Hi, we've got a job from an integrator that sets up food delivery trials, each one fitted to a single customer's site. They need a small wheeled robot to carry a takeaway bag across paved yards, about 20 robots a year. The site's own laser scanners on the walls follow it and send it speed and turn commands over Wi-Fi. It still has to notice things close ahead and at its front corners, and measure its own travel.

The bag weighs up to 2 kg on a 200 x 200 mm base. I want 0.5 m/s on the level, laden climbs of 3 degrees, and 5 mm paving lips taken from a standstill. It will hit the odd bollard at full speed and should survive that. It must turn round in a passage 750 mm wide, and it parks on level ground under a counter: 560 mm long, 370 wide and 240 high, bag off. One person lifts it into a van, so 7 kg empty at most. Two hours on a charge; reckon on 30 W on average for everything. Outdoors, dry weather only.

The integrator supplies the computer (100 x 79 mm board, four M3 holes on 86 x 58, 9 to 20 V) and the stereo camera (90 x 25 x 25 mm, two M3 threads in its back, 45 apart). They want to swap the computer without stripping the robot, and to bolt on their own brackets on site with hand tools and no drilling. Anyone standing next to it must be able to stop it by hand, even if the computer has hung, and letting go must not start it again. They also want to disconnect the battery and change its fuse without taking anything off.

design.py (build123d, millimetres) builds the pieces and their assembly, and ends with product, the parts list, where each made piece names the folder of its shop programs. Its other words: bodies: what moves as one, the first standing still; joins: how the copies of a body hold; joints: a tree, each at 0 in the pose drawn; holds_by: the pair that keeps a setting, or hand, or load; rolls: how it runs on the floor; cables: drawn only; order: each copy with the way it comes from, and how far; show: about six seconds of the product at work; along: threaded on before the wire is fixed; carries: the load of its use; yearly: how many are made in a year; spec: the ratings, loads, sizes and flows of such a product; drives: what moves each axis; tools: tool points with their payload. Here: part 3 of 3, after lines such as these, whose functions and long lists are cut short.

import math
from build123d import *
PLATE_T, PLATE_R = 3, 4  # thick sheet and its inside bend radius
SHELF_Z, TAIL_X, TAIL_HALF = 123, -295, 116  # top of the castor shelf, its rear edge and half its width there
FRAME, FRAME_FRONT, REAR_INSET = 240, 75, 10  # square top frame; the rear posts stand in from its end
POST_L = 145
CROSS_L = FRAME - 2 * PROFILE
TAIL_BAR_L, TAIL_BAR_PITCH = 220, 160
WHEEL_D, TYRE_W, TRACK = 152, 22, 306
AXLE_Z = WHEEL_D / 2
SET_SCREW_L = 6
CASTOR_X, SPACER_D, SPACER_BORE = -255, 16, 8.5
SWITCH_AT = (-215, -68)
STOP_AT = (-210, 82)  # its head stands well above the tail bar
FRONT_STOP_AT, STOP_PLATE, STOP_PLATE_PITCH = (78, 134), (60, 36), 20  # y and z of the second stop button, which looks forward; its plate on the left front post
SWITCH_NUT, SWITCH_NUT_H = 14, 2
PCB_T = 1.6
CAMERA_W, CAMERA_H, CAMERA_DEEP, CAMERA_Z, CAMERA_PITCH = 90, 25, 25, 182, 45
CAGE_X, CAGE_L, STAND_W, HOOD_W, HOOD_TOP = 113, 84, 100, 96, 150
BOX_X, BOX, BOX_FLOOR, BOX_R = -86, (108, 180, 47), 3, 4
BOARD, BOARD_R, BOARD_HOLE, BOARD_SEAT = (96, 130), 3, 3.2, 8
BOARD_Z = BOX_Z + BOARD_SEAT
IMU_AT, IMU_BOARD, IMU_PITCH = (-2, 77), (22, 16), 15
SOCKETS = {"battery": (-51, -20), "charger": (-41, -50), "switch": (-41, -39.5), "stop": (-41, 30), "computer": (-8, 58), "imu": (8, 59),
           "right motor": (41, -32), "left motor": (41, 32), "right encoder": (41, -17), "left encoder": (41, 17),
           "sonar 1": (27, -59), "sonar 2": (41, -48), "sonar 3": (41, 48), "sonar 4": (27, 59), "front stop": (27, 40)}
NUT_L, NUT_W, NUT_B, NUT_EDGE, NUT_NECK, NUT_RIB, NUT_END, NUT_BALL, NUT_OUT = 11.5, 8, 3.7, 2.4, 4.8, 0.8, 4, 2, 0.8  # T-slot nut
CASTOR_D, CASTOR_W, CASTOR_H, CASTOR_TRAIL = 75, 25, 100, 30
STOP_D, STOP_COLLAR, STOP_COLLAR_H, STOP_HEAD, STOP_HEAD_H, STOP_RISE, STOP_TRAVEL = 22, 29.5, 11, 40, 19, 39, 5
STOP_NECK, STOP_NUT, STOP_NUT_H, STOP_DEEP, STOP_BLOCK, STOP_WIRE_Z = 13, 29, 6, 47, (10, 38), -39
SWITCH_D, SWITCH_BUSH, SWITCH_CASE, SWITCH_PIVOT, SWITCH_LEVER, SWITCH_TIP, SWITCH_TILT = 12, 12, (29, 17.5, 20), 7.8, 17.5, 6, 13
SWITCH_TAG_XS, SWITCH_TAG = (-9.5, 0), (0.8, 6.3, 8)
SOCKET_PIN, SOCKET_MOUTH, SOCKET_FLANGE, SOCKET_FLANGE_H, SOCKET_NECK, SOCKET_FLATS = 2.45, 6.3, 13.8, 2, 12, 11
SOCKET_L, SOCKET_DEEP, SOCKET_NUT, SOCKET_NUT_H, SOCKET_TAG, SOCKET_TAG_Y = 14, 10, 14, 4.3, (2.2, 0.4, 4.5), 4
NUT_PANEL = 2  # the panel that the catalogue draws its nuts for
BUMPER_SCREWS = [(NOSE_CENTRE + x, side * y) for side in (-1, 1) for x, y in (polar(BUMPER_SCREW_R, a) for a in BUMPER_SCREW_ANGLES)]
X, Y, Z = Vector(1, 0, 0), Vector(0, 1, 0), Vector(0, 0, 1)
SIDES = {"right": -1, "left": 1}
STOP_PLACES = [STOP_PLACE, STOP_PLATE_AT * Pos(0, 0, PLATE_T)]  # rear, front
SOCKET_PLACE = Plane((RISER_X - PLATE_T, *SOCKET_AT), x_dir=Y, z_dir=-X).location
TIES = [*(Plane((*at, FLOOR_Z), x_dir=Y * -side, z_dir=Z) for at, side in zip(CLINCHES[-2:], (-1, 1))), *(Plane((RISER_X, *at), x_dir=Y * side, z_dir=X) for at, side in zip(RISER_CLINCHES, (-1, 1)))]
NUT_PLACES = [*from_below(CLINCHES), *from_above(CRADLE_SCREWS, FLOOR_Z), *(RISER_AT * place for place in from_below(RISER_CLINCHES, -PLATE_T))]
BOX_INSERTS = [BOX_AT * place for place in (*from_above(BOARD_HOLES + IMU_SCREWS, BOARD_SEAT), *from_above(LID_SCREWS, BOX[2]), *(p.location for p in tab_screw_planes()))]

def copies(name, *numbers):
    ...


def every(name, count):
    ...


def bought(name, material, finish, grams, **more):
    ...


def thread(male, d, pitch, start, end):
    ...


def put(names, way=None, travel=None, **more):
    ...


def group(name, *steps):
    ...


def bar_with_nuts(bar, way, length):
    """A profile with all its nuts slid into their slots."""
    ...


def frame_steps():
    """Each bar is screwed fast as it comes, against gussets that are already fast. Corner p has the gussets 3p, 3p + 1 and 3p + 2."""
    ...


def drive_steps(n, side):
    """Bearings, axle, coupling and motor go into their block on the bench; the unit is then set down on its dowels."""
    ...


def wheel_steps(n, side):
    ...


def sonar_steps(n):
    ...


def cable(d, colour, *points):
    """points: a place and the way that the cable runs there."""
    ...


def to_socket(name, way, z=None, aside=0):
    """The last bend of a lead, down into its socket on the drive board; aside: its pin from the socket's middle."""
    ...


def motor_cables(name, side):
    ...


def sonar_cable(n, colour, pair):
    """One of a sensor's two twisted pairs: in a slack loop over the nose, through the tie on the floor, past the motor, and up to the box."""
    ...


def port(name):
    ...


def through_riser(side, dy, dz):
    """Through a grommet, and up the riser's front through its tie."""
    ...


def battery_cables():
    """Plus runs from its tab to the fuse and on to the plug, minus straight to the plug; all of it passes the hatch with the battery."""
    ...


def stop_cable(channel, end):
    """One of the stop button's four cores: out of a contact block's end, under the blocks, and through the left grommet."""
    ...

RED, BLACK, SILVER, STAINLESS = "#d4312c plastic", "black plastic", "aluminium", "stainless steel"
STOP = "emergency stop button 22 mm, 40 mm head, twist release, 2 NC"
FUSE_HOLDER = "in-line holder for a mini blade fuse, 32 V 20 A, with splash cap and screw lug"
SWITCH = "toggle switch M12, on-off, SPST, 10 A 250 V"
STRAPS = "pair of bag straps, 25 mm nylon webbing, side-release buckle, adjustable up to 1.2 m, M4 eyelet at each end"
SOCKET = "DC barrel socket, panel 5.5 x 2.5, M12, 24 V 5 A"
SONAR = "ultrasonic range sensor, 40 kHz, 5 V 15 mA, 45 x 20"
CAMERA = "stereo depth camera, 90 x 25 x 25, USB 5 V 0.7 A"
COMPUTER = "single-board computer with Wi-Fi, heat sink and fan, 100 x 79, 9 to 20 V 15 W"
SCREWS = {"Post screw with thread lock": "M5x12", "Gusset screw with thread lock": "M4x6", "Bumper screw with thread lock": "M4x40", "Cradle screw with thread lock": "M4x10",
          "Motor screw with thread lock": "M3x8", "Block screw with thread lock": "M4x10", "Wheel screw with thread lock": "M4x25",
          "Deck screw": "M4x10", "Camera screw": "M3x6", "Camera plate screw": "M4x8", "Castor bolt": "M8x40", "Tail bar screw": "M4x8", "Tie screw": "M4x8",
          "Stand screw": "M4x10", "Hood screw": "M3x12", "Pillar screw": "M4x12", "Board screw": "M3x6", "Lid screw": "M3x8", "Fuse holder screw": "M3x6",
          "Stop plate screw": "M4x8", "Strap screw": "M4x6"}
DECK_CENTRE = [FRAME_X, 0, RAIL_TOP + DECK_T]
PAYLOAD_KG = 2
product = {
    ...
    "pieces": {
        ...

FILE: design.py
        "Battery receptacle": bought("push-on receptacle 6.3 x 0.8, fully insulated, for 1.5 mm2, 15 A", "pa66", "blue plastic", 1.2),
        "Fuse holder": bought(FUSE_HOLDER, "pa66", BLACK, 8),
        "Fuse holder cap": bought(FUSE_HOLDER, "TPE", BLACK, 2),
        "Main fuse": bought("mini blade fuse 10 A 32 V", "pa66", "red plastic", 0.5),
        **{name: bought(STRAPS, "pa66", BLACK, 45, flexible=True) for name in ("Lower strap", "Upper strap")},
        "Battery plug": bought("keyed plug XT60H, female, with sheath, 30 A", "pa66", "yellow plastic", 4),
        "Battery socket": bought("keyed board socket XT60PW, male, 30 A", "brass in pa66", "yellow plastic", 4.5),
        "Computer board": bought(COMPUTER, "FR4", "#20302a plastic", 45),
        "Computer module": bought(COMPUTER, "aluminium", "black paint", 105),
        "Computer ports": bought(COMPUTER, "steel", "nickel", 25),
        "Depth camera": bought(CAMERA, "aluminium", "#e8e8ea paint", 66, threads=[thread(False, 3, 0.5, (x, 0, 0), (x, 0, 3.5)) for x in (-CAMERA_PITCH / 2, CAMERA_PITCH / 2)]),
        "Depth camera window": bought(CAMERA, "PC", BLACK, 6),
        "Ultrasonic sensor board": bought(SONAR, "FR4", "blue plastic", 4),
        "Ultrasonic sensor cans": bought(SONAR, "aluminium", SILVER, 4),
        "Ultrasonic sensor mesh": bought(SONAR, "pa6", BLACK, 0.5),
        "Inertial sensor": bought("six-axis inertial sensor module, I2C, 5 V", "FR4", "blue plastic", 2),
        "Main switch bush": bought(SWITCH, "brass", "nickel plated", 10, threads=[thread(True, SWITCH_D, 1, (0, 0, 0.5), (0, 0, SWITCH_BUSH))]),
        "Main switch case": bought(SWITCH, "thermoset plastic", BLACK, 10),
        "Main switch lever": bought(SWITCH, "brass", "chrome", 5.5),
        "Main switch terminals": bought(SWITCH, "brass", "tinned", 0.8),
        "Main switch nut": bought("thin panel nut M12x1, hexagon 14, 2 thick, brass", "brass", "nickel plated", 1, threads=[thread(False, SWITCH_D, 1, (0, 0, 0), (0, 0, SWITCH_NUT_H))]),
        "Emergency stop body": bought(STOP, "pa6", BLACK, 14, threads=[thread(True, STOP_D, 1.5, (0, 0, -STOP_NECK), (0, 0, -0.5))]),
        "Emergency stop head": bought(STOP, "pa6", "red plastic", 14),
        "Emergency stop nut": bought(STOP, "pa6", "grey plastic", 4, threads=[thread(False, STOP_D, 1.5, (0, 0, -NUT_PANEL - STOP_NUT_H), (0, 0, -NUT_PANEL))]),
        "Emergency stop contacts": bought(STOP, "pa6", "grey plastic", 28),
        "Charge socket body": bought(SOCKET, "pa6, glass-filled", BLACK, 2, threads=[thread(True, SOCKET_NECK, 1, (0, 0, -SOCKET_L), (0, 0, 0))]),
        "Charge socket contacts": bought(SOCKET, "brass, nickel-plated", "nickel", 0.6),
        "Charge socket nut": bought(SOCKET, "brass, nickel-plated", "nickel", 2, threads=[thread(False, SOCKET_NECK, 1, (0, 0, -NUT_PANEL - SOCKET_NUT_H), (0, 0, -NUT_PANEL))]),
        "Grommet": bought("snap-in cable grommet for a 12.7 mm hole, bore 9.5, 3 mm panel", "pa6", BLACK, 0.5, flexible=True),
        "Cable tie": bought("screw-mount cable tie, 3.6 wide, M4 eye, black UV-stabilised nylon, drawn closed on a 6 mm bundle", "pa66", BLACK, 0.8),
        "Slot nut": bought("T-slot nut for profile, slot 5, M4, drop-in with ball, steel", "mild steel", "zinc steel", 2.4, threads=[thread(False, 4, 0.7, (0, 0, NUT_RIB), (0, 0, -NUT_B))]),
        **{name: {"bought": f"ISO7380 {size}", "finish": STAINLESS} for name, size in SCREWS.items()},
        "Set screw with thread lock": {"bought": f"ISO4026 M4x{SET_SCREW_L}", "finish": STAINLESS},
        "Sensor screw": {"bought": "TAPPING 2.2x6.5", "finish": STAINLESS},
        "Castor nut": {"bought": "ISO7040 M8", "finish": STAINLESS},
        "Clinch nut": {"bought": "CLINCH M4"},
        "Castor washer": {"bought": "ISO7089 M8", "finish": STAINLESS},
        "Deck washer": {"bought": "NYLON M4"},
        "Pillar spring washer": {"bought": "DIN137 M4", "finish": STAINLESS},
        "Stand insert": {"bought": "INSERT M4x6"},
        **{name: {"bought": "INSERT M3x5"} for name in ("Hood insert", "Box insert", "Cradle insert")},
    },
    "bodies": {
        "chassis": ["Chassis plate-1"],
        **{f"{name} wheel": [*(f"{piece}-{n}" for piece in ("Gearmotor shaft", "Coupling", "Axle", "Circlip", "Wheel hub", "Hub spring pin", "Wheel", "Tyre", "Hub cap")), *copies("Bearing inner ring", 2 * n - 1, 2 * n),
                             *copies("Set screw with thread lock", 2 * n - 1, 2 * n), *copies("Wheel screw with thread lock", *range(4 * n - 3, 4 * n + 1))] for n, name in enumerate(SIDES, 1)},
        "castor fork": ["Castor fork-1"],
        "castor wheel": ["Castor wheel-1"],
        "switch lever": ["Main switch lever-1"],
        "stop head": ["Emergency stop head-1"],
        "front stop head": ["Emergency stop head-2"],
    },
    "joins": [
        *[[nut, "Chassis plate-1", "press"] for nut in every("Clinch nut", len(NUT_PLACES))],
        *[[f"Bearing outer ring-{k}", f"Bearing block-{(k + 1) // 2}", "press"] for k in range(1, 5)],
        *[[f"Bearing inner ring-{k}", f"Axle-{(k + 1) // 2}", "glue"] for k in range(1, 5)],  # removable retaining compound, so that the rings do not creep
        *[[f"Block dowel-{k}", f"Bearing block-{(k + 1) // 2}", "press"] for k in range(1, 5)],
        *[[f"Hub spring pin-{n}", f"{piece}-{n}", "press"] for n in (1, 2) for piece in ("Wheel hub", "Axle")],
        *[[f"Tyre-{n}", f"Wheel-{n}", "press"] for n in (1, 2)],  # stretched on dry, so that a worn one comes off
        *[[receptacle, "Battery-1", "press"] for receptacle in every("Battery receptacle", 2)],
        ["Main fuse-1", "Fuse holder-1", "press"],
        ["Fuse holder cap-1", "Fuse holder-1", "press"],
        ["Battery plug-1", "Battery socket-1", "press"],
        ["Battery socket-1", "Drive board-1", "solder"],
        # The knurled inserts are melted in with a hot tip
        *[[insert, "Computer stand-1", "press"] for insert in every("Stand insert", 4)],
        *[[insert, "Computer hood-1", "press"] for insert in every("Hood insert", 4)],
        *[[insert, "Controller box-1", "press"] for insert in every("Box insert", len(BOX_INSERTS))],
        ["Cradle insert-1", "Battery cradle-1", "press"],
        *[[f"Battery pad-{k}", "Controller box-1" if k < 3 else "Battery cradle-1", "glue"] for k in range(1, 5)],
        *[[grommet, "Chassis plate-1", "snap"] for grommet in every("Grommet", 2)],
        *[[f"Computer {part}-1", "Computer board-1", "solder"] for part in ("module", "ports")],  # as sold; the module sits in a soldered edge socket
    ],
    "joints": [
        *[{"name": f"{name} wheel", "type": "hinge", "on": "chassis", "moves": f"{name} wheel", "at": [0, side * TRACK / 2, AXLE_Z], "axis": [0, 1, 0]} for name, side in SIDES.items()],
        {"name": "castor swivel", "type": "hinge", "on": "chassis", "moves": "castor fork", "at": [CASTOR_X, 0, CASTOR_H], "axis": [0, 0, 1]},
        {"name": "castor wheel", "type": "hinge", "on": "castor fork", "moves": "castor wheel", "at": [CASTOR_X - CASTOR_TRAIL, 0, CASTOR_D / 2], "axis": [0, 1, 0]},
        {"name": "main switch", "type": "hinge", "on": "chassis", "moves": "switch lever", "at": [*SWITCH_AT, SHELF_Z - PLATE_T + SWITCH_PIVOT], "axis": [0, 1, 0],
         "range": [0, 2 * SWITCH_TILT], "holds_by": ["Main switch lever-1", "Main switch bush-1"]},
        {"name": "emergency stop", "type": "slide", "on": "chassis", "moves": "stop head", "at": [*STOP_AT, SHELF_Z], "axis": [0, 0, -1],
         "range": [0, STOP_TRAVEL], "holds_by": ["Emergency stop head-1", "Emergency stop body-1"]},  # it latches down and is let go by a twist
        {"name": "front emergency stop", "type": "slide", "on": "chassis", "moves": "front stop head", "at": [FRAME_FRONT + PLATE_T, *FRONT_STOP_AT], "axis": [-1, 0, 0],
         "range": [0, STOP_TRAVEL], "holds_by": ["Emergency stop head-2", "Emergency stop body-2"]},
    ],
    # rated: a quarter of the gearmotor's stall torque; peak: at the bridges' current limit; speed: unloaded.
    "drives": [{"joint": f"{name} wheel", "by": [f"Gearmotor-{n}", f"Gearmotor shaft-{n}"], "rated": 0.44, "peak": 1.2, "speed": 480, "brake": False} for n, name in enumerate(SIDES, 1)],
    "rolls": {"along": [1, 0, 0], "wheels": [["right wheel", "Tyre-1"], ["left wheel", "Tyre-2"], ["castor wheel", "Castor wheel-1"]]},
    "tools": [{"on": "Deck-1", "at": DECK_CENTRE, "payload_kg": PAYLOAD_KG}],
    "carries": [{"on": ["Deck-1"], "newtons": 10 * PAYLOAD_KG}],
    # Supply rails
    #   Battery, 12.8 V 10 A: pack -> 10 A blade fuse on the cradle -> XT60 plug -> drive board -> main switch, by 1.5 mm2 leads.
    #   Charge, 14.6 V 2 A: socket -> 3 A fuse -> cut-off above 16 V -> diode -> battery rail.
    #   Switched, 12.8 V 10 A: main switch -> 3 A resettable fuse -> computer (1.2 A); controller; supply relay; the three relay coils (0.1 A) through both stop buttons.
    #   Motor, 12.8 V: supply relay, bridged by 68 ohm so that it closes on charged capacitors -> one bridge for each gearmotor -> its motor relay -> 1 mm2 pair.
    #     1.5 A rated, 5.3 A at stall; each bridge (32 A, 40 milliohm) chops at 3.5 A (1.2 N m), where it loses 0.5 W, and the controller reads its current.
    #   Stop, two channels, in each of which the drive board puts both buttons in series: one contact drops all three relays, which part the motors from the bridges and short their windings; the other clears a latch,
    #     which disables the bridges and keeps the coils off. Letting the button go starts nothing: only a new pulse from the controller sets the latch.
    #   Logic, 5 V 0.5 A: converter on the drive board -> both encoders, four ultrasonic sensors and the inertial sensor, by four cores each.
    #   USB, 5 V: computer -> depth camera (0.7 A) and the controller's data link. The fan runs from the computer's own header.
    "cables": [
        *battery_cables(),
        *motor_cables("right", -1), *motor_cables("left", 1),
        *[sonar_cable(n, colour, pair) for n in (1, 2, 3, 4) for colour, pair in (("red", -1), ("black", 1))],
        cable(3.5, "black", (port("power"), -X), ((20, 40, 146), (-1, 0.3, 0.4)), ((-32, 54, 154), (-1, 0.1, 0)), *to_socket("computer", -X, 154)),
        cable(3.5, "black", (port("controller"), -X), ((20, 4, 129), (-1, -0.1, 0.05)), ((BOX_X + BOARD[0] / 2 - 2, 0, BOARD_Z + PCB_T + 4), -X)),
        cable(4, "black", ((FRAME_FRONT + PLATE_T + 9, -CAMERA_W / 2, CAMERA_Z), -Y), ((88, -85, 172), (0, -1, -0.5)), ((80, -122, 150), (-0.7, -0.6, -0.55)), ((50, -129, 132), (-1, 0.1, -0.5)),
              ((28, -108, 121), (-0.2, 1, -0.1)), ((32, -35, 121), (0.1, 1, 0)), (port("camera"), X)),
        *[cable(2.8, "red", ((SWITCH_AT[0] + x, SWITCH_AT[1], SHELF_Z - PLATE_T - SWITCH_CASE[2] - SWITCH_TAG[2]), -Z), *through_riser(-1, 1.4 * core, 0), ((-166, -56 + 2 * core, 136), (0.4, 0.8, 1)),
                *to_socket("switch", X, 150, 2 * core)) for x, core in zip(SWITCH_TAG_XS, (-1, 1))],
        *[stop_cable(channel, end) for channel in (-1, 1) for end in (-1, 1)],
        cable(3, "yellow", ((STOP_PLACES[1] * Pos(0, 0, -STOP_DEEP)).position, -X), ((8, 66, 158), (-0.8, -0.6, 0.1)), *to_socket("front stop", -X, 158)),  # four cores
        *[cable(1.6, colour, ((SOCKET_PLACE * Pos(0, -core * SOCKET_TAG_Y, -SOCKET_L - SOCKET_TAG[2])).position, X), ((-157.5, 110, 99.5 + 3.5 * core), (0, -1, 0.3)), ((-173, 52, 142 + 1.2 * core), (0, -1, 0.2)),
                ((-173, -30, 146 + 1.2 * core), (0.2, -1, 0.1)), *to_socket("charger", X, 150, -1.25 * core)) for colour, core in (("red", -1), ("black", 1))],
        *[cable(1.2, colour, ((BOX_X + IMU_AT[0] + 2 * k - 3, IMU_AT[1] - 5.5, BOARD_Z + PCB_T + 5), Z), ((BOX_X + 2.25 * k, 65.3, BOARD_Z + 20), (0.6, -0.8, 0)),
                ((BOX_X + SOCKETS["imu"][0] + 2.5 * k - 3.75, SOCKETS["imu"][1], BOARD_Z + PCB_T + 7), -Z)) for k, colour in enumerate(("red", "yellow", "blue", "black"))],
    ],
    "order": [
        put("Chassis plate-1"), *[put(f"Clinch nut-{k}", place.z_axis.direction, 10) for k, place in enumerate(NUT_PLACES, 1)], put(every("Grommet", 2), X, 15),
        *[put(f"{piece}-{k}", plane.z_dir, 15) for k, plane in enumerate(TIES, 1) for piece in ("Cable tie", "Tie screw")],  # screwed on open, closed once the leads lie in them
        *drive_steps(1, -1), *drive_steps(2, 1),
        group("castor", put(["Castor plate-1", "Castor fork-1", "Castor wheel-1"]), put(every("Castor bolt", 4), -Z, 41), put(every("Castor spacer", 4), Z, 40)),
        put("@castor", -Z, 100), put(every("Castor washer", 4), Z, 20), put(every("Castor nut", 4), Z, 20),
        bar_with_nuts("Tail bar-1", Y, TAIL_BAR_L), put("@Tail bar-1", Z, 30), put(every("Tail bar screw", 2), -Z, 15),
        put([f"Main switch {part}-1" for part in ("bush", "case", "lever", "terminals")], path=[[0, 0, -13], [4, 0, -18]]), put("Main switch nut-1", path=[[0, 0, 10], [-4, 0, 18]]),
        put(["Emergency stop body-1", "Emergency stop head-1"], Z, 20), put("Emergency stop nut-1", -Z, 15), put("Emergency stop contacts-1", -Z, 15),
        put(["Charge socket body-1", "Charge socket contacts-1"], -X, 25), put("Charge socket nut-1", X, 25),
        put(every("Pillar", 4), Z, 80), put(every("Pillar screw", 4), -Z, 15),
        group("controller", put("Controller box-1"), put(every("Box insert", 9), Z, 50), put(copies("Box insert", 10, 11), -Y, 10), put(copies("Box insert", 12, 13), Y, 10), put(every("Battery pad", 2), -Z, 15)),
        put("@controller", Z, 40), put(every("Pillar spring washer", 4), Z, 60), put(copies("Pillar screw", 5, 6, 7, 8), Z, 60),
        group("stand", put("Computer stand-1"), put(every("Stand insert", 4), -Z, 10)), put("@stand", Z, 80), put(every("Stand screw", 4), -Z, 15),
        group("bumper", put("Bumper band-1"), *[step for n in (1, 2, 3, 4) for step in sonar_steps(n)]),
        put("@bumper", Z, 120), put("Bumper plate-1", Z, 90), put(every("Bumper screw with thread lock", len(BUMPER_SCREWS)), Z, 60),
        *[bar_with_nuts(bar, X, FRAME) for bar in every("Side rail", 2)], *[bar_with_nuts(bar, Y, CROSS_L) for bar in every("Cross rail", 2)], *[bar_with_nuts(bar, Z, POST_L) for bar in every("Post", 4)],
        group("camera", put(["Depth camera-1", "Depth camera window-1"]), put("Camera plate-1", -X, 10), put(every("Camera screw", 2), -X, 10)),
        *frame_steps(), put("@frame", Z, 130), put(every("Post screw with thread lock", 4), -Z, 15),
        # Computer and hood slide in from the front under the camera, and come out again by the four screws that are reached through the floor
        put([f"Computer {part}-1" for part in ("board", "module", "ports")], path=[[0, 0, 1], [CAGE_L + 10, 0, 0]]),
        group("hood", put("Computer hood-1"), put(every("Hood insert", 4), -Z, 10)), put("@hood", path=[[0, 0, 1], [CAGE_L + 10, 0, 0]]), put(every("Hood screw", 4), -Z, 80),
        group("board", put("Drive board-1"), put("Battery socket-1", Z, 10)), put("@board", path=[[0, 0, 42], [20, 0, 0], [0, 0, 60]]), put("Inertial sensor-1", Z, 100), put(every("Board screw", 7), Z, 100),
        put("Controller lid-1", path=[[0, 0, 1], [45, 0, 0], [0, 0, 100]]), put(copies("Lid screw", 1, 2), Z, 50), put(copies("Lid screw", 3, 4), -Y, 15), put(copies("Lid screw", 5, 6), Y, 15),
        *wheel_steps(1, -1), *wheel_steps(2, 1),
        put("Deck-1", Z, 20), put(every("Deck washer", 4), Z, 10), put(every("Deck screw", 4), Z, 15),
        put("Lower strap-1", Z, 40), put("Upper strap-1", Z, 40), put(copies("Strap screw", 1, 3), -Y, 15), put(copies("Strap screw", 2, 4), Y, 15),
        group("pack", put("Battery-1"), put(every("Battery receptacle", 2), Y, 10)),
        group("battery", put("Battery cradle-1"), put("Cradle insert-1", -X, 10), put("Fuse holder-1", -X, 10), put("Fuse holder screw-1", -X, 15), put(copies("Battery pad", 3, 4), Z, 30), put("@pack", Z, 70)),
        put("@battery", -Z, 80), put(every("Cradle screw with thread lock", 4), -Z, 15),
        # Plug and fuse are reached from behind, over the shelf, with nothing taken off
        put("Battery plug-1", path=[[-12, 0, 0], [0, 0, 20], [-40, 0, 0]]), *[put(name, path=[[0, 0, 35], [-40, 0, 0]]) for name in ("Main fuse-1", "Fuse holder cap-1")],
    ],
    "show": [
        {"move": {"main switch": 2 * SWITCH_TILT}, "seconds": 0.4},
        {"move": {"roll": 600}, "seconds": 2},
        {"move": {"roll": 540, "castor swivel": 180}, "seconds": 1},
        {"move": {"roll": 60}, "seconds": 1.6},
        {"move": {"roll": 120, "castor swivel": 360}, "seconds": 1},
        {"move": {"roll": 300}, "seconds": 0.6},
    ],
    "spec": {"grams": 6400, "volts": 12.8, "watts": 30, "run_hours": 2, "use": "outdoor"},
}
